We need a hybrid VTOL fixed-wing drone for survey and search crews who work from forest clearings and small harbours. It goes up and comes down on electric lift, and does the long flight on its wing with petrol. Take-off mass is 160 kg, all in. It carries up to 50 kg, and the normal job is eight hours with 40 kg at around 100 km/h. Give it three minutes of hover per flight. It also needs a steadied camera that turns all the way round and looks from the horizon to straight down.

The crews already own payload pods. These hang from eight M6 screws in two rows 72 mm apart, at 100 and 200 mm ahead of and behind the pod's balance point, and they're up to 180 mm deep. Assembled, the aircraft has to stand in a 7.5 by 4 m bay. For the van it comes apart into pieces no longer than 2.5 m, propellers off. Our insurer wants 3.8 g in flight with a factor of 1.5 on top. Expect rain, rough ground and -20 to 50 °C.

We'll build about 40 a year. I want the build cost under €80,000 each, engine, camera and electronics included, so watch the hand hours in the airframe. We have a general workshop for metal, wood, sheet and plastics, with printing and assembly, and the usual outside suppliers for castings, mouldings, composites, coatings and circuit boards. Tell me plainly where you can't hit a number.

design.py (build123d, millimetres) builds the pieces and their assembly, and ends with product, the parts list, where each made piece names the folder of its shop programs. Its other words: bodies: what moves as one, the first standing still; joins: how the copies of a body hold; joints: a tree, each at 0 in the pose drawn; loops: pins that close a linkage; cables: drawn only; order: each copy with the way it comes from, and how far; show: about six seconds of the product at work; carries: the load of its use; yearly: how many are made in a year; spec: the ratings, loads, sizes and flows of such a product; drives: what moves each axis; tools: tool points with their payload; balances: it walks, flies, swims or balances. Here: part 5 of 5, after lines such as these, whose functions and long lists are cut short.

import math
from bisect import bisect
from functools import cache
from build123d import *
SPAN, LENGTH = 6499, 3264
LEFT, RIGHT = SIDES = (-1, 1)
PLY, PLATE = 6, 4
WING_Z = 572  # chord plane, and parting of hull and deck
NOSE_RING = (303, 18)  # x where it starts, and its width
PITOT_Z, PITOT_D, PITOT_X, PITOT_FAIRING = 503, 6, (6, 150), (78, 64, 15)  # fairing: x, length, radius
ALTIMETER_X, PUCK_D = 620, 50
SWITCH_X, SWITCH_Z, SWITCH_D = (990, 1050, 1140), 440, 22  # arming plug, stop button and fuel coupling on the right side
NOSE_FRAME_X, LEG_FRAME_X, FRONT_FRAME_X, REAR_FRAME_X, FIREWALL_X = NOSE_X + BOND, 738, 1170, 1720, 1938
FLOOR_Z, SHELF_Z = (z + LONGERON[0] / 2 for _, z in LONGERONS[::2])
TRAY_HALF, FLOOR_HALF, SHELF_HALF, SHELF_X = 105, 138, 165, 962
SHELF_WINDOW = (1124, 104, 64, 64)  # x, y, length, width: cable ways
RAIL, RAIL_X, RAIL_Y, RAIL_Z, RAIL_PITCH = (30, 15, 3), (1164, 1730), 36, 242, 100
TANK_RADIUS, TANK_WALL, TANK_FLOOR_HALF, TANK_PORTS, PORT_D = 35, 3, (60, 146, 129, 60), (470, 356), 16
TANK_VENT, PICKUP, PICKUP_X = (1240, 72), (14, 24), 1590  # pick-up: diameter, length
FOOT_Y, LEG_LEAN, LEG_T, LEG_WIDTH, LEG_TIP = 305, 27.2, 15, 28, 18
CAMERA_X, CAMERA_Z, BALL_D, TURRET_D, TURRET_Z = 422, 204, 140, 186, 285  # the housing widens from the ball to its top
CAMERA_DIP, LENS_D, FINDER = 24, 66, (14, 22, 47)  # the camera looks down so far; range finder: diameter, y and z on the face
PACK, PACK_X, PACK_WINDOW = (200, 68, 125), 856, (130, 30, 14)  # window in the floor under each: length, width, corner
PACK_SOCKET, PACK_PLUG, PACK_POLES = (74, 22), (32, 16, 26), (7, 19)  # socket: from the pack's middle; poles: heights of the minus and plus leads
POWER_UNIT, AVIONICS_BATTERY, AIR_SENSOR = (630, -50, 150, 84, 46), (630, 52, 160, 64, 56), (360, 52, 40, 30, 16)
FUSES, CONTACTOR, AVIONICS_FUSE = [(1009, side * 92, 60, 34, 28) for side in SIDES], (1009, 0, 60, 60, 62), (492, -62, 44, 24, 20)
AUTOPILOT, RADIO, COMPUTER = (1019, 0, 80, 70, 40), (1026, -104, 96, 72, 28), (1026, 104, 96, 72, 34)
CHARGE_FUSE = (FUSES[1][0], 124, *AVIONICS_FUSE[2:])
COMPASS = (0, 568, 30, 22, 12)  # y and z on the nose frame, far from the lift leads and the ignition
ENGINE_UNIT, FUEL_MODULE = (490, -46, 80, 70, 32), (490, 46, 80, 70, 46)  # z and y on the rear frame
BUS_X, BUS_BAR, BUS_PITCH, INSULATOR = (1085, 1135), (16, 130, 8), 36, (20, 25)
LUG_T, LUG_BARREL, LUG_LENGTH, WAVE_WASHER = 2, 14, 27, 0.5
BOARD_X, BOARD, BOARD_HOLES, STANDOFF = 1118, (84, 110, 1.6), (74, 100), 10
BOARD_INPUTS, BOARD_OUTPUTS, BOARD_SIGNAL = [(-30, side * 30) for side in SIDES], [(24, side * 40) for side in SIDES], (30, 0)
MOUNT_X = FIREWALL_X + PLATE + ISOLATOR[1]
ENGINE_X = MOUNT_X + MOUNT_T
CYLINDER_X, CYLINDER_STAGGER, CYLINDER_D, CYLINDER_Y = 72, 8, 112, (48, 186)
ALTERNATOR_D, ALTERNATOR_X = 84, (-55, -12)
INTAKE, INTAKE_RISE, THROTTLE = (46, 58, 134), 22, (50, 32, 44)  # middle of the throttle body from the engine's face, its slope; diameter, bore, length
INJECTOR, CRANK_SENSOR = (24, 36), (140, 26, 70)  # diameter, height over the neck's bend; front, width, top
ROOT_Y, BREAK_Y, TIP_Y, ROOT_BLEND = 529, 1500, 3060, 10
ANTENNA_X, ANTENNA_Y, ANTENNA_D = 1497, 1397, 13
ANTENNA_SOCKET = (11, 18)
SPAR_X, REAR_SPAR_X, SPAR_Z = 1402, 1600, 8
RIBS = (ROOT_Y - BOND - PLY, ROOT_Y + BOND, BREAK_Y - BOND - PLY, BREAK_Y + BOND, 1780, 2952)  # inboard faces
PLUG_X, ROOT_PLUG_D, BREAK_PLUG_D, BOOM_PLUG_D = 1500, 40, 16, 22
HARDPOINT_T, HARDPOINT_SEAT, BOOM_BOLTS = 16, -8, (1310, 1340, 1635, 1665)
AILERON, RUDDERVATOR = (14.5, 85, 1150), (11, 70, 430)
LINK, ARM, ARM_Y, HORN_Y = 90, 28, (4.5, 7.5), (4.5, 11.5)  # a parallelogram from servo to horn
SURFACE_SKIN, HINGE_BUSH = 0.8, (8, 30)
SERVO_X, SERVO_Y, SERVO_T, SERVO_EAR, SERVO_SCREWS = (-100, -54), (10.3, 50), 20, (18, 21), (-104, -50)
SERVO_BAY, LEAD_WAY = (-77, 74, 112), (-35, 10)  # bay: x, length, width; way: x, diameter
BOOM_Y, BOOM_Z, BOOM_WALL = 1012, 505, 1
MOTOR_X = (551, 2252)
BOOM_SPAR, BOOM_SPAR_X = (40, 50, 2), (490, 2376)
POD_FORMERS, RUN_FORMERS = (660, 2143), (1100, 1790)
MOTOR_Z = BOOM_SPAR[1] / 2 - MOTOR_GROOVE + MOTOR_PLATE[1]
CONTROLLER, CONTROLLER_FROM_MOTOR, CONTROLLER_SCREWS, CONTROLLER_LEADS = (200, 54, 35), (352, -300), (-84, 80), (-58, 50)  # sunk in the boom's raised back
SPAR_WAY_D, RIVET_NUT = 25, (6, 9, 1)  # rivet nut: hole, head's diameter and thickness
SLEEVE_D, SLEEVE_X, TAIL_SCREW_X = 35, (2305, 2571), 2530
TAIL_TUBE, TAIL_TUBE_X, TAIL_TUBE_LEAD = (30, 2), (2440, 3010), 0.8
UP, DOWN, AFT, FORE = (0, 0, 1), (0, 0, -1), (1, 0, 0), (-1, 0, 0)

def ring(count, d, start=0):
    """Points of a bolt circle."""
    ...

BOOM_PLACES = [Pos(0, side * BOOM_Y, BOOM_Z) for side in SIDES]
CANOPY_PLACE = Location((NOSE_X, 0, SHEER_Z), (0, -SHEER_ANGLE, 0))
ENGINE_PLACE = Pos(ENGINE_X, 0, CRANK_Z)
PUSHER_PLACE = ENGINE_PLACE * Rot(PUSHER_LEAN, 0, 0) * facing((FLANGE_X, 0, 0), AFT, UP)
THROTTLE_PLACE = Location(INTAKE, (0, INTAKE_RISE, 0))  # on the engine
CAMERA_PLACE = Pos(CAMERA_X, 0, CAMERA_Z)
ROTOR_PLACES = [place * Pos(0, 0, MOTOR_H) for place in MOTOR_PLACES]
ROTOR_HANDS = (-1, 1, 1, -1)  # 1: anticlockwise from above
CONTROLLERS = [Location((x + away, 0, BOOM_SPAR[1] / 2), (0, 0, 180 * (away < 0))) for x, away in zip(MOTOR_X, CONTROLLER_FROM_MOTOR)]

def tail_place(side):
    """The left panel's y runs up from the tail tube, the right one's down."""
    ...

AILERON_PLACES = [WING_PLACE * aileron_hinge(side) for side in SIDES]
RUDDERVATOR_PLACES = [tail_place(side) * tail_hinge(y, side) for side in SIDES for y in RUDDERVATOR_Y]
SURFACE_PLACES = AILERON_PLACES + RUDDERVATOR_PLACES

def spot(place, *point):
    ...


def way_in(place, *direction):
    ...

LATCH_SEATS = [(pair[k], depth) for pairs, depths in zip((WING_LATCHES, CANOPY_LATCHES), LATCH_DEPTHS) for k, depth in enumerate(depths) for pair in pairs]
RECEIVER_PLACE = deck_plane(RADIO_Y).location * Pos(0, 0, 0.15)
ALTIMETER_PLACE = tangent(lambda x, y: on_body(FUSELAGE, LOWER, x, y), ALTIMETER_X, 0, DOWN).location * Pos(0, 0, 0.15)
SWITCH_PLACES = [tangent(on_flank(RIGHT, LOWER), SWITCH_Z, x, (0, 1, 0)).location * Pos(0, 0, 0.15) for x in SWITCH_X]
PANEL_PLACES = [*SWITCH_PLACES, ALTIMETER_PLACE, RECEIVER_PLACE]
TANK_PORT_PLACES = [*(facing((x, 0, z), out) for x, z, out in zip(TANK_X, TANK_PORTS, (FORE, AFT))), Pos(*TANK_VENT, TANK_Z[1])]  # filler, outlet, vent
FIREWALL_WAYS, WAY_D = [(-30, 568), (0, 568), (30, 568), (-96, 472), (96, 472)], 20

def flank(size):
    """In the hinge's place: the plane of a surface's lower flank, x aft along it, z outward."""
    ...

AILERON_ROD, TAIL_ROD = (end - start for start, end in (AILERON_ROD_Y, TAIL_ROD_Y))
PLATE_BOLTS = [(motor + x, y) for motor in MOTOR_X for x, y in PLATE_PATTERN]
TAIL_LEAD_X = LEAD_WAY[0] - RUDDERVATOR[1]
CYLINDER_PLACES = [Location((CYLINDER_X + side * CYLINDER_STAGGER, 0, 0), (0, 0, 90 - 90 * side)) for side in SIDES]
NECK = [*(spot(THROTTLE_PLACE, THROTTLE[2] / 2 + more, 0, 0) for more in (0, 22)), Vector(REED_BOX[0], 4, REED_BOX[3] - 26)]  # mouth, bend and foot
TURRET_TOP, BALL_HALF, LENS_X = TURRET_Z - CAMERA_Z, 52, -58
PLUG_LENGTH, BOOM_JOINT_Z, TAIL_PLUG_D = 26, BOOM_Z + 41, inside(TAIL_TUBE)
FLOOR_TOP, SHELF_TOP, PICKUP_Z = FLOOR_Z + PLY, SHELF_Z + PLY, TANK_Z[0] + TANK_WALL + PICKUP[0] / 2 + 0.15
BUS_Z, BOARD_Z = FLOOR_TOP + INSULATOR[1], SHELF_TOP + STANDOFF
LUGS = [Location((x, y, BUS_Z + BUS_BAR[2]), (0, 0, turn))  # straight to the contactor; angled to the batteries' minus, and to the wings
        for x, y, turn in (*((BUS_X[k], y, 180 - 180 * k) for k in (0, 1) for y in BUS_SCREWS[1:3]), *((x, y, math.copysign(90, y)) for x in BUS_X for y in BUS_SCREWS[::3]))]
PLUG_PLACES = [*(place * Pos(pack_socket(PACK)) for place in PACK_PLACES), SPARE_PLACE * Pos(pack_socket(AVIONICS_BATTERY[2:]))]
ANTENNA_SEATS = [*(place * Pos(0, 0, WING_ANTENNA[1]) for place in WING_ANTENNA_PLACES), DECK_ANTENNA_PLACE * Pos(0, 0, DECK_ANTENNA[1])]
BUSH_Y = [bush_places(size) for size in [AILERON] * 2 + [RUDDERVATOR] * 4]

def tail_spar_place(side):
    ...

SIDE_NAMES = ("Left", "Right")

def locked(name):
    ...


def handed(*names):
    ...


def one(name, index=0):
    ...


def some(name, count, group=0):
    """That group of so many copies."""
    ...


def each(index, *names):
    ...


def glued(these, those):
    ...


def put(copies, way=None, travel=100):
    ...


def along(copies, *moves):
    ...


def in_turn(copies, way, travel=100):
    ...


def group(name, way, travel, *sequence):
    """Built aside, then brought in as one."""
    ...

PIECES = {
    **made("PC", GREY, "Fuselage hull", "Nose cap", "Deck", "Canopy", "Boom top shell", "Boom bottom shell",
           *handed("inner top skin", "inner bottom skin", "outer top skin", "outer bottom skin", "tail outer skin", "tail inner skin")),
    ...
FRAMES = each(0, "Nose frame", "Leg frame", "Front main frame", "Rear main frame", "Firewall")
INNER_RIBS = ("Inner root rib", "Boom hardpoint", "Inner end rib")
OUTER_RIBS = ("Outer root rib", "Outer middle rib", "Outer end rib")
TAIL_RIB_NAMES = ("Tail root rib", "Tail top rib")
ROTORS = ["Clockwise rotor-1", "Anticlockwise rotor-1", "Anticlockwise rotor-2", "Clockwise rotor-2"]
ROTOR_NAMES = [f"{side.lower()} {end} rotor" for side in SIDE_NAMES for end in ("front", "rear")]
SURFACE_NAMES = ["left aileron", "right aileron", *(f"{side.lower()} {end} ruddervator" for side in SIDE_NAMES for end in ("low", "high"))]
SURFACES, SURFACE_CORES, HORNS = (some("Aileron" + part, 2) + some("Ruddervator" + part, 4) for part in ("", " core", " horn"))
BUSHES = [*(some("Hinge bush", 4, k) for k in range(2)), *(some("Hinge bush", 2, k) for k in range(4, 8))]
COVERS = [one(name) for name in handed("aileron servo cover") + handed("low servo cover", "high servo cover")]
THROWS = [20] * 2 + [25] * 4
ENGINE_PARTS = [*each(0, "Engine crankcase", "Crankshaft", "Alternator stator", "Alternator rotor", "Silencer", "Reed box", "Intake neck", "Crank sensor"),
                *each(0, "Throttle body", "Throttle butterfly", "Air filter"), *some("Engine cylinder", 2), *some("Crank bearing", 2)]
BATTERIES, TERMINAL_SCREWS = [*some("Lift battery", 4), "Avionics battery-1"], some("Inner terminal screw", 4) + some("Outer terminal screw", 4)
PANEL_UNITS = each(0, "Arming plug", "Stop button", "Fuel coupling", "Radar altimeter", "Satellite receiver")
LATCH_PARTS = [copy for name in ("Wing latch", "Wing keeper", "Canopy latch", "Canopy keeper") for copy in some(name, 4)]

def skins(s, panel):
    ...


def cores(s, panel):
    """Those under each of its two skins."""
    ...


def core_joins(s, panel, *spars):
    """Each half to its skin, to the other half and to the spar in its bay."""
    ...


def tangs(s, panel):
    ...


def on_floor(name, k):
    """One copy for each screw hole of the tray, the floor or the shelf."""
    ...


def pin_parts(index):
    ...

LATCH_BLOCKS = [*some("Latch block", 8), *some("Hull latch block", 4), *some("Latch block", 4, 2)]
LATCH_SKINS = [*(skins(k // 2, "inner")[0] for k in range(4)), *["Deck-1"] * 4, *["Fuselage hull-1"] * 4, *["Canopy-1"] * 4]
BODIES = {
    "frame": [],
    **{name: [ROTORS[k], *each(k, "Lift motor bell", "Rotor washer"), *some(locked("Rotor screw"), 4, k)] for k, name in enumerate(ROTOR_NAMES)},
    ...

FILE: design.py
def side_joins(s):
    name = SIDE_NAMES[s]
    inner, outer, tail = (skins(s, panel) for panel in ("inner", "outer", "tail"))
    inner_ribs, outer_ribs, tail_ribs_ = (each(s, *names) for names in (INNER_RIBS, OUTER_RIBS, TAIL_RIB_NAMES))
    shells, formers = each(s, "Boom top shell", "Boom bottom shell"), each(s, "Front pod former", "Rear pod former") + some("Run former", 2, s)
    ends, rings, outer_joiner = each(0, f"{name} tail pod", f"{name} tail top"), some("Spar ring", 2, s), one("Panel joiner", s)
    doublers = some("Boom doubler", 4, s)
    return [
        *glued([one("Stub rib", s)], ["Fuselage hull-1", "Deck-1", "Centre spar-1", "Centre rear spar-1", one("Root socket", s)]),
        *glued(inner_ribs, inner + each(s, "Inner spar", "Inner rear spar")), *glued(inner[:1], [inner[1], one("Wing antenna foot", s)]),
        *glued([one("Inner spar", s)], [one("Root joiner", s)]), *glued([one("Inner rear spar", s)], [one("Wing dowel", s), one("Wing dowel", 2 + s)]),
        *([one(rib, s), one(fitting, s), "glue"] for rib, fitting in
          (("Inner root rib", "Root plug"), ("Inner end rib", "Panel socket"), ("Outer root rib", "Panel plug"), ("Boom hardpoint", "Boom socket"), ("Boom spar", "Boom plug"),
           ("Wing antenna foot", "Antenna socket"), ("Tail sleeve", "Tail socket"), ("Tail tube", "Tail plug"),
           ("Tail tube", "Tail lock ring"), ("Spar carrier", "Carrier trim"))),
        *glued(outer_ribs + [one("Aileron web", s), one(f"{name} wing tip")], outer), *glued(outer[:1], outer[1:]),
        *glued(outer_ribs[:2], [outer_joiner, one("Dowel socket", s)]), *glued(outer_ribs[2:] + rings, [one("Outer spar", s)]), *glued(rings, [outer_joiner]),
        *core_joins(s, "inner", "Inner spar", "Inner spar"), *core_joins(s, "outer", "Panel joiner", "Outer spar"), *core_joins(s, "tail", "Tail spar"),
        *glued([one("Aileron web", s)], cores(s, "outer")[0][1:] + tangs(s, "outer") + [one("Servo frame", s)]),
        *glued(some("Sleeve saddle", 2, s), each(s, "Boom spar", "Tail sleeve")), *([one("Boom spar", s), nut, "crimp"] for nut in some("Rivet nut", 4, s)),
        *glued(formers, shells + [one("Boom spar", s)]), *glued(shells[:1], shells[1:]), *glued([one("Boom spar", s)], doublers),
        *([doublers[2 + k // 2], spacer, "glue"] for k, spacer in enumerate(some("Boom spacer", 4, s))),
        *glued(tail_ribs_, tail + each(s, "Tail spar", "Tail web")), *glued([one("Tail web", s)], tail + each(s, "Tail core A", "Tail core B") + tangs(s, "tail") + some("Servo frame", 2, 1 + s)),
        *glued(tail[:1], tail[1:]),
        *glued(ends, [one("Tail spar", s)]), *glued(ends[:1], [one("Tail tube", s)]), *glued(ends[1:], some("Tail dowel", 2)),
    ]


JOINS = [
    *glued(FRAMES + each(0, "Deck", *handed("rim seal")), ["Fuselage hull-1"]),
    *glued(each(0, "Front main frame", "Firewall", "Hatch ledge", "Deck antenna foot"), ["Deck-1"]), *glued(["Hatch seal-1"], ["Hatch ledge-1"]),
    *glued(["Front sill-1"], each(0, "Nose frame", "Front canopy seal")), *glued(["Rear sill-1"], each(0, "Front main frame", "Rear canopy seal")),
    *([frame, one(name + " frame trim"), "glue"] for frame, name in zip(FRAMES[1:], ("Leg", "Front", "Rear"))),
    *glued(FRAMES[1:2], some("Leg nut plate", 2)), *glued(FRAMES[3:4], some("Leg nut plate", 2, 1)),
    *(join for k, floor in enumerate(each(0, "Camera tray", "Battery floor", "Avionics shelf")) for join in glued([floor], on_floor("Potted insert", k))),
    *glued(FRAMES[:3], some("Longeron", 4)), *glued(FRAMES[3:], some("Firewall strut", 4)),
    *glued(each(0, "Camera tray", "Battery floor"), some("Longeron", 2)), *glued(["Avionics shelf-1"], some("Longeron", 2, 1) + FRAMES[2:3]),
    *glued(["Camera tray-1"], FRAMES[:2]), *glued(["Battery floor-1"], FRAMES[1:3]), *glued(["Tank floor-1"], some("Payload beam", 2)),
    *glued(some("Spar carrier", 2), each(0, "Centre spar", "Centre rear spar")),
    *glued(each(0, "Nose ring", "Probe fairing"), ["Nose cap-1"]), *glued(["Probe fairing-1"], ["Airspeed probe-1"]), *glued(["Deck antenna foot-1"], ["Antenna socket-3"]), *glued(["Left tail top-1"], ["Right tail top-1"]),
    *([one("Leg", k), one("Foot pad", k), "glue"] for k in range(4)),
    *([backing, shell, "glue"] for backing, shell in zip(LATCH_BLOCKS, LATCH_SKINS)),
    *glued(PANEL_UNITS[:4], ["Fuselage hull-1"]), *glued(PANEL_UNITS[4:], ["Deck-1"]),  # bedded in sealant under their flanges, against rain and turning
    *(join for k, core in enumerate(SURFACE_CORES) for join in glued([SURFACES[k]], [core, HORNS[k]]) + glued([core], BUSHES[k])),
    *([fitting, "Fuel tank-1", "weld"] for fitting in some("Tank fitting", 3)),  # spun in by friction
    # The straps are pulled tight by cam buckles, which are not drawn
    *([band, load, "tie"] for band in each(0, "Front tank strap", "Rear tank strap") for load in each(0, "Fuel tank", "Tank floor")),
    *([one("Battery strap", k), load, "tie"] for k in range(4) for load in (one("Lift battery", k), "Battery floor-1")),
    *(["Short battery strap-1", load, "tie"] for load in each(0, "Avionics battery", "Camera tray")),
    # Caps and battery plugs are pushed home and pulled off by hand; a plug's contacts and its thumb latch are not drawn
    *([*each(k, "Strut cap", "Firewall strut"), "press"] for k in range(4)),
    *([cap, head, "press"] for cap, head in zip(some("Terminal cap", 8), TERMINAL_SCREWS)),
    *([plug_, pack, "press"] for plug_, pack in zip(some("Battery plug", 5), BATTERIES)),
    *side_joins(0), *side_joins(1),
]


def hinge(name, on, place, at_point, axis, **more):
    return {"name": name, "type": "hinge", "on": on, "moves": name, "at": spot(place, *at_point), "axis": way_in(place, *axis), **more}


ACROSS = (0, 1, 0)
JOINTS = [
    *(hinge(name, "frame", place, (0, 0, 0), (0, 0, hand)) for name, place, hand in zip(ROTOR_NAMES, ROTOR_PLACES, ROTOR_HANDS)),
    hinge("pusher", "frame", PUSHER_PLACE, (0, 0, 0), UP),
    hinge("throttle", "frame", ENGINE_PLACE, INTAKE, ACROSS, range=[0, 80]),
    hinge("turret", "frame", CAMERA_PLACE, (0, 0, TURRET_TOP), UP),
    hinge("camera", "turret", CAMERA_PLACE, (0, 0, 0), ACROSS, range=[CAMERA_DIP - 110, CAMERA_DIP + 20]),
    *(joint for name, place, throw in zip(SURFACE_NAMES, SURFACE_PLACES, THROWS) for joint in (
        hinge(name, "frame", place, (0, 0, 0), ACROSS, range=[-throw, throw]),
        hinge(name + " servo", "frame", place, (-LINK, SERVO_Y[0], 0), ACROSS),
        hinge(name + " rod", name + " servo", place, (-LINK, 0, -ARM), ACROSS))),
]
LOOPS = [{"between": [name + " rod", name], "at": spot(place, 0, 0, -ARM), "axis": way_in(place, *ACROSS)} for name, place in zip(SURFACE_NAMES, SURFACE_PLACES)]
# The servos turn their surfaces one to one, and their end points are set in software; the engine's pistons and rods are not drawn
DRIVES = [
    *({"joint": name, "by": each(k, "Lift motor stator", "Lift motor bell"), "rated": 24, "peak": 40, "speed": 3800 * 6} for k, name in enumerate(ROTOR_NAMES)),
    {"joint": "pusher", "by": each(0, "Engine crankcase", "Crankshaft"), "rated": 22, "peak": 26, "speed": 7000 * 6},
    {"joint": "throttle", "by": each(0, "Throttle body", "Throttle butterfly"), "rated": 0.5, "peak": 0.6, "speed": 400},
    {"joint": "turret", "by": each(0, "Turret base", "Turret yoke"), "rated": 0.4, "peak": 0.8, "speed": 60},
    {"joint": "camera", "by": each(0, "Turret yoke", "Camera ball"), "rated": 0.4, "peak": 0.8, "speed": 60},
    *({"joint": name, "by": each(k, "Servo", "Servo arm"), "rated": 5, "peak": 8, "speed": 300} for k, name in enumerate(SURFACE_NAMES)),
]


# Order of assembly; the steps leave out leads and hoses, which go into each group before its skins close
def fit_latch_block(k):
    return put(LATCH_BLOCKS[k], way_in(LATCH_SEATS[k][0], *DOWN), 15)


def fit_latch(k):
    """A latch goes on shut, with its keeper."""
    outs = {j: way_in(LATCH_SEATS[j][0], *UP) for j in (k, k + 4)}
    lever = [one("Wing latch lever", k)] if k < 4 else []
    return [put([*(LATCH_PARTS[j] for j in outs), *lever], outs[k], 20), *(put(some("Latch screw", 2, j), out, 20) for j, out in outs.items())]


def fit_units(k, units):
    """On the tray, the floor or the shelf."""
    return in_turn([on_floor("Potted insert", k), units, on_floor("Unit washer", k), on_floor("Unit screw", k)], UP, 40)


def fit_panel_unit(k):
    out = way_in(PANEL_PLACES[k], *UP)
    nut = one("Panel nut", k)  # the altimeter's goes in through the turret's opening
    return [put(PANEL_UNITS[k], out, 50), along(nut, -out * 42, (CAMERA_X - ALTIMETER_X, 0, 0), (0, 0, -100)) if k == 3 else put(nut, -out, 32 if k < 3 else 12)]


def fit_surface(k):
    """Into the closed panel, from behind."""
    size, along_hinge = AILERON if k < 2 else RUDDERVATOR, way_in(SURFACE_PLACES[k], *ACROSS)
    horn_way = way_in(SURFACE_PLACES[k], *flank(size).z_dir)
    bushes = [put(bush_, along_hinge * math.copysign(1, y), size[2] / 2 - abs(y) + HINGE_BUSH[1]) for bush_, y in zip(BUSHES[k], BUSH_Y[k])]
    return group(f"surface {k + 1}", way_in(SURFACE_PLACES[k], *AFT), 60,
                 put(SURFACE_CORES[k]), *bushes, put(SURFACES[k], along_hinge, size[2] + 10), put(HORNS[k], horn_way, 20))


def fit_servo(k):
    """Servo and pushrod go in, and come out, on their cover."""
    across, below = way_in(SURFACE_PLACES[k], 0, -1, 0), way_in(SURFACE_PLACES[k], *DOWN)
    (_, arm_screw, arm_nut), (_, horn_screw, horn_nut) = pin_parts(2 * k), pin_parts(2 * k + 1)
    return [
        *group(f"servo {k + 1}", below, 50,
               put(each(k, "Servo", "Servo arm")), put([one("Pushrod", k), *some("Link ball", 2, k)], across, 20), put(arm_screw, across, 18), put(arm_nut, -across, 6),
               put(COVERS[k], below, 50), put(some("Servo screw", 2, k), across, 20)),
        put(some("Cover screw", 3, k), below, 40), put(horn_screw, across, 22), put(horn_nut, -across, 6),
    ]


def fuselage_steps():
    return [
        *group("skeleton", UP, 500,
               put(FRAMES[2]), put(some("Longeron", 4), FORE, 900), put(FRAMES[1], FORE, 500), put(FRAMES[0], FORE, 50),
               put(each(0, "Leg frame trim", "Front frame trim"), AFT, 20),
               put("Payload beam-1", AFT, 40), put(some(locked("Frame screw"), 2), FORE, 30), put("Tank floor-1", UP, 400),
               *group("tray", UP, 400, put("Camera tray-1"), *fit_units(0, each(0, "Power unit", "Airspeed sensor", "Avionics fuse"))),
               *group("power floor", UP, 400,
                      put("Battery floor-1"), *fit_units(1, [*some("Lift fuse", 2), "Contactor-1", "Charge fuse-1", *some("Bus insulator", 4)]), put(some(locked("Insulator screw"), 4), DOWN, 20),
                      *in_turn([some("Bus bar", 2), some("Straight lug", 2) + some("Angled lug", 6), some("Terminal washer", 8), TERMINAL_SCREWS, some("Terminal cap", 8)], UP, 40)),
               *group("tank", AFT, 560,
                      put("Fuel tank-1"), along("Fuel pickup-1", (0, 0, TANK_PORTS[1] - PICKUP_Z), (160, 0, 0)),
                      *(put(one("Tank fitting", k), way_in(place, *UP), 25) for k, place in enumerate(TANK_PORT_PLACES))),
               *group("stern", AFT, 100,
                      put(FRAMES[3]), put("Payload beam-2", FORE, 40), put(some(locked("Frame screw"), 2, 1), AFT, 30),
                      put(some("Leg nut plate", 2, 1), FORE, 20), put(each(0, "Rear frame trim", "Engine control unit", "Fuel pump"), AFT, 60),
                      put(some(locked("Engine unit screw"), 4), AFT, 20), put(some("Firewall strut", 4), AFT, 240),
                      put(FRAMES[4], AFT, 20), put(some("Strut cap", 4) + some("Firewall grommet", 5), AFT, 20),
                      put(some("Engine isolator", 4), AFT, 40), put(some("Isolator washer", 4), FORE, 20), put(some(locked("Isolator screw"), 4), FORE, 20))),
        put(some("Leg nut plate", 2), AFT, 20),
        *(put(one("Leg", k), (0, side * math.sin(math.radians(LEG_LEAN)), -math.cos(math.radians(LEG_LEAN))), 220) for k, side in enumerate(SIDES * 2)),
        *(put(some(name, 4), FORE, 32) for name in ("Leg washer", locked("Leg bolt"))), put(some("Foot pad", 4), DOWN, 10),
        *(along(some(name, 2, 2 + s), (32, 0, 0), (0, 0, 80), (0, side * 24, 0), (0, 0, 200)) for s, side in enumerate(SIDES) for name in ("Leg washer", locked("Leg bolt"))),
        put(some("Rail spacer", 4), DOWN, 60), put(some("Payload rail", 2), DOWN, 30), put(some(locked("Rail bolt"), 4), DOWN, 70),
        *group("avionics", UP, 300,
               put("Avionics shelf-1"), *fit_units(2, [*each(0, "Autopilot", "Radio", "Vision computer"), *some("Board standoff", 4)]),
               put(some(locked("Standoff screw"), 4), DOWN, 20), put("Servo supply board-1", UP), put(some(locked("Board screw"), 4), UP, 20)),
        {"put": each(0, "Front tank strap", "Rear tank strap"), "in_place": "threaded"},
        put(some("Spar carrier", 2), UP), put(some(locked("Frame screw"), 4, 1), FORE, 25), put(some(locked("Frame screw"), 4, 2), AFT, 25),
        put(some("Carrier trim", 2), (0, -1, 0), 20), put(each(0, "Centre spar", "Centre rear spar"), ACROSS, 1100),
        *(step for s, side in enumerate(SIDES) for step in (put(one("Stub rib", s), (0, side, 0), 20), put(one("Root socket", s), (0, side, 0), 40))),
        *(step for k in range(4) for step in fit_panel_unit(k)),
        *(fit_latch_block(k) for k in range(8, 12)),
        put(each(0, "Turret base", "Turret yoke", "Camera ball", "Camera window", "Finder window"), DOWN, 120), put(some(locked("Turret screw"), 4), UP, 20),
        *group("nose", FORE, 60, put("Nose cap-1"), put("Nose ring-1", AFT, 30), put("Probe fairing-1", FORE, 80), put("Airspeed probe-1", FORE, 160)), put(some("Nose screw", 4), AFT, 20),
        put("Compass-1", AFT, 20), put(some("Compass screw", 2), AFT, 20),
        put("Front sill-1", AFT, 20), put("Rear sill-1", FORE, 20), *(put(one(name), (0, side, 0), 20) for name, side in zip(handed("rim seal"), SIDES)),
        put(each(0, "Front canopy seal", "Rear canopy seal"), UP, 30),
        *group("deck", UP, 120,
               put("Deck-1"), put("Hatch ledge-1", DOWN, 60), put("Hatch seal-1", UP, 20), *(fit_latch_block(k) for k in range(4, 8)),
               *fit_panel_unit(4), put("Deck antenna foot-1", UP, 30), put("Antenna socket-3", UP, 30)),
        *group("engine", AFT, 120, put(ENGINE_PARTS), put("Engine mount-1", FORE, 70), put(some(locked("Engine bolt"), 4), FORE, 30)),
        put(some("Isolator washer", 4, 1), AFT, 14), *(along(some(locked("Isolator screw"), 2, 2 + s), (17, 0, 0), (0, side * 200, 0)) for s, side in enumerate(SIDES)),
        put("Deck hatch-1", UP, 30), put(some("Hatch screw", 2), UP, 20),
    ]


def inner_panel_steps(s):
    out, inboard = (0, SIDES[s], 0), (0, -SIDES[s], 0)
    top, bottom = skins(s, "inner")
    return [
        *group(f"inner panel {s + 1}", out, 320,
               put(one("Boom hardpoint", s)), put(some("Hardpoint grommet", 2, s), (0, -1, 0), 30), put(each(s, "Inner spar", "Inner rear spar"), out, 520), put(one("Boom socket", s), DOWN, 50),
               put(one("Inner root rib", s), inboard, 60), put(one("Inner end rib", s), out, 60),
               put(each(s, "Root joiner", "Wing dowel", "Root plug"), inboard, 300), put([one("Wing dowel", 2 + s), one("Panel socket", s)], out, 80),
               put(cores(s, "inner")[1], DOWN), put(cores(s, "inner")[0], UP),
               put(bottom, DOWN), *group(f"inner top skin {s + 1}", UP, 100, put(top), *(fit_latch_block(2 * s + k) for k in (0, 1)), *in_turn(each(s, "Wing antenna foot", "Antenna socket"), UP, 30))),
        put(one(locked("Wing lock screw"), s), DOWN, 30), *fit_latch(2 * s), *fit_latch(2 * s + 1),
    ]


def outer_panel_steps(s):
    out, inboard, place = (0, SIDES[s], 0), (0, -SIDES[s], 0), AILERON_PLACES[s]
    ribs, (top, bottom), aft = each(s, *OUTER_RIBS), skins(s, "outer"), way_in(place, *AFT)
    return [
        *group(f"outer panel {s + 1}", out, 320,
               put(one("Outer spar", s)), *in_turn(some("Spar ring", 2, s)[::-1], inboard, 300), put(one("Panel joiner", s), inboard, 300),
               *in_turn(ribs[1::-1], inboard, 600), put(each(s, "Dowel socket", "Panel plug"), inboard, 300), put(ribs[2], out, 60),
               put(cores(s, "outer")[1], DOWN), put(cores(s, "outer")[0], UP),
               *group(f"aileron web {s + 1}", AFT, 120, put(one("Aileron web", s)), put(tangs(s, "outer"), aft, 20), put(one("Servo frame", s), -aft, 20)),
               put(bottom, DOWN), put(one(f"{SIDE_NAMES[s]} wing tip"), UP), put(top, UP),
               *fit_surface(s), put(one("Aileron hinge rod", s), way_in(place, *inboard), AILERON_ROD + 10), *fit_servo(s)),
        put(one(locked("Wing lock screw"), 2 + s), DOWN, 30),
    ]


def boom_steps(s):
    motors = [step for k in (2 * s, 2 * s + 1) for step in group(
        f"lift motor {k + 1}", UP, 100,
        put([*each(k, "Lift motor base", "Lift motor stator", "Lift motor winding", "Lift motor bell"), *some("Lift motor bearing", 2, k)]),
        put(one("Motor plate", k), DOWN, 30), put(some(locked("Motor screw"), 4, k), DOWN, 30))]
    pods, runs, doublers = each(s, "Front pod former", "Rear pod former"), some("Run former", 2, s), some("Boom doubler", 4, s)
    return [
        *group(f"boom {s + 1}", DOWN, 80,
               put(one("Boom spar", s)), along(doublers[0], (0, 0, -10), (-900, 0, 0)), along(doublers[1], (0, 0, -10), (800, 0, 0)), put(doublers[2:], UP, 20),
               *in_turn([runs[0], pods[0]], FORE, 650), *in_turn([runs[1], pods[1]], AFT, 650),
               *group(f"tail sleeve {s + 1}", AFT, 100, put(one("Tail sleeve", s)), put(some("Sleeve saddle", 2, s), FORE, 80), put(one("Tail socket", s), AFT, 170)),
               put([*some("Boom spacer", 4, s), *some("Rivet nut", 4, s), *some("Spar grommet", 6, s), one("Boom plug", s)], UP, 60),
               put(one("Boom bottom shell", s), DOWN), put(one("Boom top shell", s), UP),
               *motors, put(some(locked("Plate bolt"), len(PLATE_BOLTS), s), DOWN, 80),
               *(put(each(k, "Speed controller", "Controller heat sink"), UP, 60) for k in (2 * s, 2 * s + 1)), put(some(locked("Controller screw"), 4, s), UP, 60)),
        put(some(locked("Boom bolt"), 4, s), DOWN, 120),
    ]


def tail_half_steps(s):
    side, name = SIDES[s], SIDE_NAMES[s]
    place, pair = tail_place(side), (2 + 2 * s, 3 + 2 * s)
    up_spar, aft, outward = way_in(tail_spar_place(side), *UP), way_in(place, *AFT), way_in(place, *UP)
    ribs, (outer, inner), down_hinge = each(s, *TAIL_RIB_NAMES), skins(s, "tail"), way_in(place, 0, side, 0)
    return group(
        f"tail half {s + 1}", (0, side, 0), 40,
        put(one("Tail spar", s)), *in_turn(ribs, up_spar, 950), put(cores(s, "tail")[1], -outward), put(cores(s, "tail")[0], outward),
        *group(f"tail web {s + 1}", aft, 110, put(one("Tail web", s)), put(tangs(s, "tail"), aft, 20), put(some("Servo frame", 2, 1 + s), -aft, 20)),
        put(inner, -outward), put(outer, outward), put(one(f"{name} tail pod"), -up_spar, 60), put(one(f"{name} tail top"), up_spar, 50),
        *(step for k in pair for step in fit_surface(k)), put(one("Tail hinge rod", s), down_hinge, TAIL_ROD + 40), put(one("Rod screw", s), down_hinge, 40),
        *(step for k in pair for step in fit_servo(k)), put(one("Tail tube", s), FORE, 170),
        *group(f"tail lock {s + 1}", FORE, 120, put(one("Tail lock ring", s)), put(one("Tail grommet", s), AFT, 25)), put(one("Tail plug", s), FORE, 40))

def final_steps():
    left, right = tail_half_steps(0), tail_half_steps(1)
    return [
        *group("tail", AFT, 150, left[0], put(left[1]["put"]), put(some("Tail dowel", 2), ACROSS, 30), *right),
        put(some(locked("Tail lock screw"), 2), DOWN, 20),
        *in_turn(BATTERIES, UP, 300), {"put": [*some("Battery strap", 4), "Short battery strap-1"], "in_place": "threaded"},
        put(some("Battery plug", 5), UP, 30),
        *group("canopy", way_in(CANOPY_PLACE, *UP), 240, put("Canopy-1"), *(fit_latch_block(k) for k in range(12, 16))),
        *(step for k in range(8, 12) for step in fit_latch(k)),
        put(["Deck antenna-1", *some("Wing antenna", 2)], UP, 20),
        put(ROTORS, UP, 40), put(some("Rotor washer", 4), UP, 20), put(some(locked("Rotor screw"), 16), UP, 45),
        put("Pusher propeller-1", AFT, 40), put("Pusher washer-1", AFT, 20), put(some(locked("Pusher bolt"), 6), AFT, 60),
    ]


ORDER = [put("Fuselage hull-1"), *fuselage_steps(), *(step for build in (inner_panel_steps, boom_steps, outer_panel_steps) for s in (0, 1) for step in build(s)), *final_steps()]
# Rails
#   88.8 V, 345 A in the hover and 790 A for ten seconds: two strings of two lift batteries, a slow 300 A fuse each, the contactor, the bus bars; 25 mm2 to each boom
#   28 V, 29 A: the alternator, into the power unit, which also starts the engine with it and charges both kinds of battery; its two thin
#     charging leads (5 A) end at the minus bar and at the 10 A charge fuse, which a short link joins to the right lift fuse's outlet, the contactor's battery side
#     each lift battery's heater (0.6 A) runs off its own cells, and the charger makes that up
#   24 V, 8 A: the power unit, backed by the avionics battery through its 40 A fuse; autopilot, radio, vision computer, turret, engine control unit, fuel pump, contactor coil
#   8.4 V, twice 15 A: the power unit, joined by diodes on the servo supply board, and fused there for each aileron and each tail panel
#   5 V, 1 A: the autopilot; airspeed sensor, compass, satellite receiver, radar altimeter
# Drives and sensors
#   lift motors (86 A in the hover, 197 A peak): a speed controller each, fed by 16 mm2 from the boom plug; three phase leads and a Hall sensor lead
#   speed controllers and servos take their orders over the CAN pair of the signal harness: autopilot, board, root plug, then boom, panel and tail plugs
#   servos (6 A stalled, encoder inside): aileron lead from the panel plug, ruddervator leads from the tail plug
#   engine: the engine control unit, with two ignition leads and leads to crank sensor, throttle servo with injector, and fuel pump
#   turret motors and encoders: drivers in the turret, behind its slip ring; one lead from the vision computer
#   the arming plug and the stop button lie in series in the 24 V to the contactor's coil and the engine control unit: either cuts lift motors and engine
# Fuel: coupling, filler fitting, tank, weighted pick-up, outlet fitting, pump, throttle body; the tank breathes through the coupling's second port
# Each thin lead is one cable with all its cores, and ends on the face that carries the unit's socket; sockets, lacing and ties are not drawn
RED, BLACK, SIGNAL, HOSE = "red rubber", "black rubber", "grey rubber", "yellow rubber"
BEND = 3.5  # radius, in diameters
OVER_SPAR = WING_Z + SPAR_Z + 40


def lead(d, colour, *corners):
    """A cable along straight runs, with an arc at each corner."""
    points = [Vector(corner) for corner in corners]
    runs = [b - a for a, b in zip(points, points[1:])]
    ways = [run.normalized() for run in runs]
    turns = [math.radians(a.get_angle(b)) / 2 for a, b in zip(ways, ways[1:])]
    wants = [0, *(BEND * d * math.tan(turn) for turn in turns), 0]
    room = [min(1, (run.length - 0.6) / max(a + b, 0.1)) for run, a, b in zip(runs, wants, wants[1:])]
    through = [(points[0], ways[0])]
    for k, turn in enumerate(turns):
        corner, a, b, cut = points[k + 1], ways[k], ways[k + 1], wants[k + 1] * min(room[k:k + 2])
        middle = [(corner + (b - a).normalized() * cut * math.tan(turn / 2), (a + b).normalized())] if turn > 0.3 else []
        through += [(corner - a * cut, a), *middle, (corner + b * cut, b)]
    return {"d": d, "finish": colour, "through": [["frame", point, way] for point, way in (*through, (points[-1], ways[-1]))]}


def top_of(size, floor, x=0, y=0):
    return Vector(size[0] + x, size[1] + y, floor + size[4])


def rise(start, z):
    return [start, (*tuple(start)[:2], z)]


def over(start, end, z):
    """Up from one place, across at that height and down to another."""
    return rise(start, z) + rise(end, z)[::-1]


def on_board(place):
    return Vector(BOARD_X + place[0], place[1], BOARD_Z + BOARD[2])


def to_root(side, start, lane, x, dz):
    """Up from a place under the canopy, aft over the main spar and out to a root socket."""
    start, y, z = Vector(start), side * lane, WING_Z + SPAR_Z + dz
    return [(start.X, start.Y, OVER_SPAR - 20), (FRONT_FRAME_X + 60, y, OVER_SPAR - 20), (SPAR_X - 40, y, OVER_SPAR), (SPAR_X + 34, y, OVER_SPAR),
            (PLUG_X + x, y, z), (PLUG_X + x, side * (ROOT_Y - PLUG_LENGTH), z)]


def pole(pack, plus):
    """Where a lead leaves a battery's plug."""
    return spot(PLUG_PLACES[pack], PACK_PLUG[0] / 2, 0, PACK_POLES[plus])


def barrel(lug, up=0):
    """The mouth of an angled lug."""
    return spot(LUGS[lug], LUG_BARREL, 0, LUG_LENGTH + up)


def lift_supply(side):
    s, (inner, outer), aft = side > 0, (2, 3) if side > 0 else (1, 0), Vector(AFT)
    fuse_in, fuse_out, straight = top_of(FUSES[s], FLOOR_TOP, 10, side * 4), top_of(FUSES[s], FLOOR_TOP - 12, 0, -side * FUSES[s][3] / 2), spot(LUGS[s], LUG_LENGTH, 0, 5.5)
    plus, minus, lug = pole(outer, 1), pole(inner, 0), barrel(2 + s)
    return [
        lead(10, RED, pole(inner, 1), pole(inner, 1) + aft * 36, pole(outer, 0) + aft * 36, pole(outer, 0)),
        lead(10, RED, plus, (fuse_in.X, plus.Y, plus.Z), fuse_in),
        lead(10, RED, fuse_out, (fuse_out.X, side * CONTACTOR[3] / 2, fuse_out.Z)),
        lead(10, RED, (CONTACTOR[0] + CONTACTOR[2] / 2, straight.Y, straight.Z), straight),
        lead(10, BLACK, minus, minus + aft * 30, (lug.X - 60, lug.Y, minus.Z - 8), (lug.X, lug.Y, minus.Z - 8), lug),
        *(lead(10, colour, barrel(k + s), barrel(k + s, 14), (riser, side * lane, SHELF_Z - 25), *to_root(side, (riser, side * lane, 0), lane, dx, 6))
          for colour, k, riser, lane, dx in ((RED, 4, 1102, 92, -10), (BLACK, 6, 1118, 80, 10))),
    ]


def wing_leads(side):
    def point(x, y, dz):
        return PLUG_X + x, side * y, WING_Z + SPAR_Z + dz

    root, boom, out = ROOT_Y + PLUG_LENGTH, BOOM_Y - BOOM_PLUG_D / 2, on_board(BOARD_OUTPUTS[side > 0])
    port, antenna_base = top_of(RADIO, SHELF_TOP, 42, 20 + 8 * side), spot(ANTENNA_SEATS[side > 0], 0, 0, -ANTENNA_SOCKET[1])
    return [
        lead(7, SIGNAL, out, *to_root(side, out, 64, 0, -9)),
        lead(3, BLACK, port, (port.X, port.Y, SHELF_TOP + 82), (port.X + 24, side * 34, SHELF_TOP + 86), *to_root(side, (FRONT_FRAME_X - 16, side * 34, 0), 52, -11, -9)),
        *(lead(10, colour, point(k * 10, root, 6), point(k * 10, boom - 200, 6), point(k * 5.2, boom - 60, -3), point(k * 5.2, boom + 1.3, -3)) for colour, k in ((RED, -1), (BLACK, 1))),
        lead(7, SIGNAL, point(0, root, -9), point(0, boom - 200, -9), point(0, boom - 60, -12.5), point(0, boom, -12.5)),
        lead(4, SIGNAL, point(11, root, -9), point(11, root + 40, -9), point(52, root + 200, 0), point(52, BOOM_Y + 40, 0), point(0, BOOM_Y + 200, 0), point(0, BREAK_Y - PLUG_LENGTH, 0)),
        lead(3, BLACK, point(-11, root, -9), point(-11, root + 40, -9), point(-44, root + 200, 0), point(-44, BOOM_Y + 40, 0), point(-20, BOOM_Y + 200, 0),
             point(-20, ANTENNA_Y - 100, 0), point(ANTENNA_X - PLUG_X, ANTENNA_Y, 8), antenna_base),
        lead(4, SIGNAL, point(0, BREAK_Y + PLUG_LENGTH, 0), point(0, RIBS[4], 0), *servo_lead(AILERON_PLACES[side > 0], side < 0)),
    ]


def servo_lead(place, from_behind, dz=0):
    """The last of a lead, to the servo's face; a lead that comes from the far side passes between servo and web first."""
    x, way = SERVO_X[1] - 14, LEAD_WAY[0]
    corners = [(way, 70, dz), (way, -8, dz), (x, -8, dz)] if from_behind else [(way, -70, dz), (way, -42, dz), (x, -10, dz)]
    return [spot(place, *corner) for corner in (*corners, (x, SERVO_Y[0], dz))]


def boom_leads(side):
    def point(x, y, z):
        return spot(BOOM_PLACES[side > 0], x, y, z)

    roof, rim, cables = BOOM_SPAR[1] / 2 + RIVET_NUT[2], BOOM_PLUG_D / 2, []
    for place, motor, way in zip(CONTROLLERS, MOTOR_X, SIDES):
        phases, supply = (spot(place, x, 0, 0).X for x in CONTROLLER_LEADS)
        cables += [lead(8, colour, point(PLUG_X + way * (rim - 1), k * 4.5, -4), point(PLUG_X + way * 40, k * 4.5, -4), point(PLUG_X + way * 100, k * 12, -4), point(supply - way * 110, k * 12, -4),
                        point(supply - way * 50, k * 4.5, -4), point(supply, k * 4.5, -4), point(supply, k * 4.5, roof)) for colour, k in ((RED, -1), (BLACK, 1))]
        cables.append(lead(3, SIGNAL, point(PLUG_X + way * rim, 0, 8), point(PLUG_X + way * 40, 0, 8), point(PLUG_X + way * 100, -12, 3),  # beside the boom bolts
                           point(supply - way * 110, -12, 3), point(supply - way * 50, 0, 8), point(supply - way * 7, 0, 8), point(supply - way * 7, 0, roof)))
        cables += [lead(d, colour, point(phases - way * x, y, roof), point(phases - way * x, y, -4 - x), point(motor + way * x, y, -4 - x), point(motor + way * x, y, MOTOR_Z))
                   for d, colour, (x, y) in (*((7, BLACK, centre) for centre in ring(3, 8.6)), (3, SIGNAL, (-8.8, 0)))]
    socket_x = TAIL_TUBE_X[0] - PLUG_LENGTH
    cables.append(lead(5, SIGNAL, point(PLUG_X + rim, 0, -14), point(PLUG_X + 40, 0, -14), point(PLUG_X + 100, 11, -18), point(BOOM_BOLTS[-1] + 40, 11, -18),
                       point(RUN_FORMERS[1], 0, -18), point(MOTOR_X[1] - 30, 0, -18), point(SLEEVE_X[0] - 10, 0, -8), point(socket_x, 0, -8)))
    place = tail_place(side)
    for k, dz in enumerate((-2, 2)):
        start, bend = point(TAIL_TUBE_X[0] + PLUG_LENGTH, side * dz, 0), spot(place, TAIL_LEAD_X, 0, dz)
        cables.append(lead(3.5, SIGNAL, start, (TAIL_SCREW_X + 30, start.Y, start.Z), (TAIL_TUBE_X[1], bend.Y, bend.Z), bend,
                           *servo_lead(RUDDERVATOR_PLACES[2 * (side > 0) + k], side > 0, dz)))
    return cables


def avionics_leads():
    def outlet(k):
        return top_of(POWER_UNIT, FLOOR_TOP, 69, 35 - 8.5 * k)

    def pilot(x, y):
        return top_of(AUTOPILOT, SHELF_TOP, x, y)

    def front(size, y=0):
        return Vector(size[0] - size[2] / 2, size[1] + y, SHELF_TOP + 16)

    def aft(lane, z):
        """Over both spars, and down toward the rear frame's notch."""
        return [(FRONT_FRAME_X - 40, lane, OVER_SPAR), (SPAR_X + 60, lane, OVER_SPAR), (REAR_SPAR_X + 30, lane, OVER_SPAR - 18), (REAR_FRAME_X - 10, lane, z)]

    def switch(k, x, z=0):
        """A terminal on its back."""
        place = SWITCH_PLACES[k]
        back = spot(place, z, math.copysign(1, way_in(place, 0, 1, 0).X) * x, -34)
        return [back, back - Vector(0, 22, 0)]

    def control(y, x=16):
        return Vector(REAR_FRAME_X + PLATE + x, ENGINE_UNIT[1] + y, ENGINE_UNIT[0] + ENGINE_UNIT[2] / 2)

    under, way_z, stator = SHELF_Z - 22, FIREWALL_WAYS[0][1], spot(ENGINE_PLACE, ALTERNATOR_X[1] - 4, 0, 35)
    minus, plus, fuse_in, coil = pole(4, 0), pole(4, 1), top_of(AVIONICS_FUSE, FLOOR_TOP, -10), top_of(CONTACTOR, FLOOR_TOP, -20, 4)
    inlet = top_of(POWER_UNIT, FLOOR_TOP - 12, -POWER_UNIT[2] / 2, 22)
    sensor, altimeter, receiver = top_of(AIR_SENSOR, FLOOR_TOP), spot(ALTIMETER_PLACE, 0, 0, -14), spot(RECEIVER_PLACE, 0, 0, -14)
    compass = Vector(NOSE_FRAME_X + PLY + COMPASS[4], *COMPASS[:2])
    port, rod_base = top_of(RADIO, SHELF_TOP, 42, -14), spot(ANTENNA_SEATS[2], 0, 0, -ANTENNA_SOCKET[1])
    return [
        lead(6, RED, plus, (fuse_in.X, plus.Y, plus.Z), *rise(fuse_in, plus.Z)[::-1]),
        lead(6, BLACK, minus, (inlet.X - 25, minus.Y, minus.Z), inlet - (25, 0, 0), inlet),
        lead(6, RED, *over(top_of(AVIONICS_FUSE, FLOOR_TOP, 12), top_of(POWER_UNIT, FLOOR_TOP, -69, -12), FLOOR_TOP + 72)),
        lead(3, RED, *rise(outlet(1), under + 16), (PACK_X, 14, under + 16), *rise((SHELF_X + 10, 14, 410), under + 16)[::-1], *rise(top_of(CHARGE_FUSE, FLOOR_TOP, -14), 410)[::-1]),  # charging
        lead(3, RED, *over(top_of(CHARGE_FUSE, FLOOR_TOP, 14), top_of(FUSES[1], FLOOR_TOP, 23, -6), FLOOR_TOP + 42)),
        lead(3, BLACK, *rise(outlet(1) + (0, 4, 0), under + 14), (PACK_X, 22, under + 14), (CONTACTOR[0], 30, under + 14), (BUS_X[0], 2, 420), *rise(barrel(3, -4) - (0, 5.3, 0), 400)[:1]),
        lead(4, BLACK, *rise(outlet(2), under + 10), (PACK_X, 6, under + 10), (PACK_X + 100, 6, under + 10), *rise(coil - (0, 7, 0), under + 10)[::-1]),  # the coil's return
        lead(4, RED, *rise(outlet(0), under), (LEG_FRAME_X - 14, 110, under), (PACK_X - 60, 110, under), (PACK_X, 170, 450), *switch(0, -6)[::-1]),
        lead(4, RED, *switch(0, 6), *switch(1, -6)[::-1]),
        lead(4, RED, *switch(1, 0, 6), (SWITCH_X[1], 120, under + 4), *rise(coil, under + 4)[::-1]),
        lead(4, RED, *switch(1, 5, -4), *rise((SHELF_WINDOW[0], 122, 420), OVER_SPAR - 4), *aft(22, way_z + 16), *rise(control(24, 20), way_z + 16)[::-1]),
        *(lead(6, RED, *over(outlet(3 + k), on_board(place), SHELF_TOP + 66)) for k, place in enumerate(BOARD_INPUTS[::-1])),
        lead(7, RED, *rise(outlet(8), OVER_SPAR - 20), *aft(0, way_z), *rise(stator, way_z)[::-1]),
        *(lead(4, RED, *rise(outlet(5 + k), end.Z + 24 - 10 * k), (PACK_X - 40, end.Y, end.Z + 24 - 10 * k), (PACK_X + 60, end.Y, end.Z), end)
          for k, end in enumerate((front(COMPUTER, 16), front(AUTOPILOT), front(RADIO, -16)))),
        lead(4, SIGNAL, *over(pilot(36, 0), on_board(BOARD_SIGNAL), SHELF_TOP + 55)),
        *(lead(4, SIGNAL, *over(pilot(20, side * 28), top_of(size, SHELF_TOP, 10, -side * 32), SHELF_TOP + 55)) for side, size in zip(SIDES, (RADIO, COMPUTER))),
        lead(4, SIGNAL, *rise(pilot(24, -9), OVER_SPAR - 30), (FRONT_FRAME_X - 70, -20, OVER_SPAR - 10), *aft(-22, way_z), *rise(control(8), way_z)[::-1]),
        lead(4, SIGNAL, *rise(pilot(24, 4), OVER_SPAR - 14), (FRONT_FRAME_X - 50, 20, OVER_SPAR - 10), (FRONT_FRAME_X, 44, OVER_SPAR - 6), spot(RECEIVER_PLACE, 0, 0, -28), receiver),
        lead(3, BLACK, *rise(port, OVER_SPAR - 8), (FRONT_FRAME_X, -80, OVER_SPAR - 4), (rod_base.X, rod_base.Y, OVER_SPAR - 2), rod_base),
        lead(3, SIGNAL, front(AUTOPILOT, 22), (LEG_FRAME_X - 30, 22, front(AUTOPILOT).Z), (sensor.X + 10, sensor.Y, 460), sensor + Vector(10, 0, 0)),
        lead(3, SIGNAL, front(AUTOPILOT, -12), (LEG_FRAME_X - 30, -12, front(AUTOPILOT).Z), compass + Vector(60, 0, 0), compass),
        lead(3, SIGNAL, front(AUTOPILOT, 12), (LEG_FRAME_X - 30, 12, front(AUTOPILOT).Z), (520, 0, 440), (520, 0, FLOOR_Z - 20), (altimeter.X, 0, FLOOR_Z - 20), altimeter),
        lead(6, SIGNAL, front(COMPUTER), (LEG_FRAME_X - 30, COMPUTER[1], front(COMPUTER).Z), (CAMERA_X, 0, 390), (CAMERA_X, 0, FLOOR_Z)),
        *(lead(3, HOSE, (PITOT_X[1], 1.5 * k, PITOT_Z), (NOSE_RING[0] - 40, 3 * k, PITOT_Z), *rise(sensor + (-8, 6 * k, 0), 420)[::-1]) for k in SIDES),  # total and static pressure
    ]


def engine_leads():
    face, (left, _, right, *low) = REAR_FRAME_X + PLATE, FIREWALL_WAYS
    control, pump, behind = face + ENGINE_UNIT[4], face + FUEL_MODULE[4], MOUNT_X - 9
    caps = [spot(ENGINE_PLACE * place, 0, CYLINDER_Y[1] + 16, 0) for place in CYLINDER_PLACES]
    throttle, sensor = spot(ENGINE_PLACE * THROTTLE_PLACE, -20, -34, 0), spot(ENGINE_PLACE, CRANK_SENSOR[0] + 22, -CRANK_SENSOR[1] / 2, CRANK_SENSOR[2] - 8)
    injector = spot(ENGINE_PLACE, *NECK[1]) + Vector(20, 8, INJECTOR[1] - 14)
    (filler, outlet, vent), dip = (spot(port, 0, 0, 16) for port in TANK_PORT_PLACES), spot(TANK_PORT_PLACES[1], 0, 0, -12)
    fill, breathe = sorted((spot(SWITCH_PLACES[2], 0, k * 5.5, -34) for k in SIDES), key=lambda port: port.X)
    return [
        *(lead(5, RED, (control, -46 + 14 * side, z), (control + 60, -46 + 14 * side, z), (FIREWALL_X - 50, y, z), (behind, y, z), (behind + 14, cap.Y + side * 22, cap.Z), cap + Vector(0, side * 22, 0), cap)
          for side, (y, z), cap in zip(SIDES, low, caps)),
        lead(4, SIGNAL, (control, -30, 520), (control + 40, -30, 520), (FIREWALL_X - 40, left[0] + 4, left[1]), (MOUNT_X - 14, left[0] + 4, left[1]), (MOUNT_X + 2, throttle.Y, throttle.Z), throttle),
        lead(3, SIGNAL, (control, -40, 520), (control + 40, -40, 520), (FIREWALL_X - 40, left[0] - 4, left[1]), (ENGINE_X, left[0] - 4, left[1]), (ENGINE_X + 40, -46, sensor.Z + 6), (sensor.X, -46, sensor.Z), sensor),
        lead(4, RED, (face + 16, ENGINE_UNIT[1] + ENGINE_UNIT[3] / 2, 496), (face + 16, FUEL_MODULE[1] - FUEL_MODULE[3] / 2, 496)),
        lead(8, HOSE, outlet, (face + 28, 0, outlet.Z), (face + 28, 0, 405), (face + 28, FUEL_MODULE[1], 425), (face + 28, FUEL_MODULE[1], FUEL_MODULE[0] - FUEL_MODULE[2] / 2)),
        lead(8, HOSE, (pump, right[0], 520), (pump + 40, right[0], 520), (FIREWALL_X - 40, *right), (MOUNT_X - 14, *right), (ENGINE_X + 30, injector.Y + 34, right[1]), injector + Vector(0, 34, 0), injector),
        lead(8, HOSE, filler, (fill.X, 0, filler.Z), (fill.X, 100, filler.Z), (fill.X, 140, fill.Z), fill),
        lead(8, HOSE, *rise(vent, vent.Z + 30), (breathe.X, 96, vent.Z + 30), (breathe.X, 122, breathe.Z), breathe),
        lead(7, HOSE, dip, dip - (30, 0, 0), (PICKUP_X + 25, 0, PICKUP_Z), (PICKUP_X, 0, PICKUP_Z)),
    ]


CABLES = [*avionics_leads(), *engine_leads(), *(cable for side in SIDES for leads in (lift_supply, wing_leads, boom_leads) for cable in leads(side))]

def flight(rotors, pusher, ailerons=0, tail=0, **more):
    return {**dict.fromkeys(ROTOR_NAMES, rotors), "pusher": pusher, SURFACE_NAMES[0]: ailerons, SURFACE_NAMES[1]: -ailerons, **dict.fromkeys(SURFACE_NAMES[2:], tail), **more}


product = {
    "name": "Hybrid VTOL fixed-wing drone",
    "yearly": 40,
    "pieces": PIECES,
    "bodies": BODIES,
    "joins": JOINS,
    "joints": JOINTS,
    "loops": LOOPS,
    "drives": DRIVES,
    "tools": [{"on": "Payload rail-1", "at": [SPAR_X, -RAIL_Y, RAIL_Z], "payload_kg": 50}],
    "carries": [{"on": some("Payload rail", 2), "newtons": 490}],
    "balances": True,
    "cables": CABLES,
    "order": ORDER,
    "show": [
        {"move": flight(1080, 0), "seconds": 1.5, "steady": True},  # lift off
        {"move": flight(2160, 1080, tail=-20, throttle=80), "seconds": 1.5, "steady": True},  # transition
        {"move": flight(2160, 2160, 20, 20, throttle=50, turret=70, camera=-36), "seconds": 1.5, "steady": True},  # cruise, rotors parked
        {"move": flight(2160, 3240, -20, -10, throttle=50, turret=-50, camera=-66), "seconds": 1.5, "steady": True},
        {"move": flight(3240, 3600, throttle=0, turret=0, camera=0), "seconds": 1.5, "steady": True},  # landing
    ],
    "spec": {"size": [LENGTH, SPAN, 1166], "grams": 95000, "volts": 88.8, "use": "aircraft, outdoor", "celsius": [-20, 50],
             "hot": {"Silencer-1": 450, **dict.fromkeys(some("Engine cylinder", 2), 200), **dict.fromkeys(each(0, "Engine crankcase", "Alternator stator", "Alternator rotor"), 95)},
             "loads": [*({"on": plate, "newtons": 640, "way": UP} for plate in some("Motor plate", 4)), {"on": "Engine mount-1", "newtons": 450, "way": FORE}]},  # full thrust
}
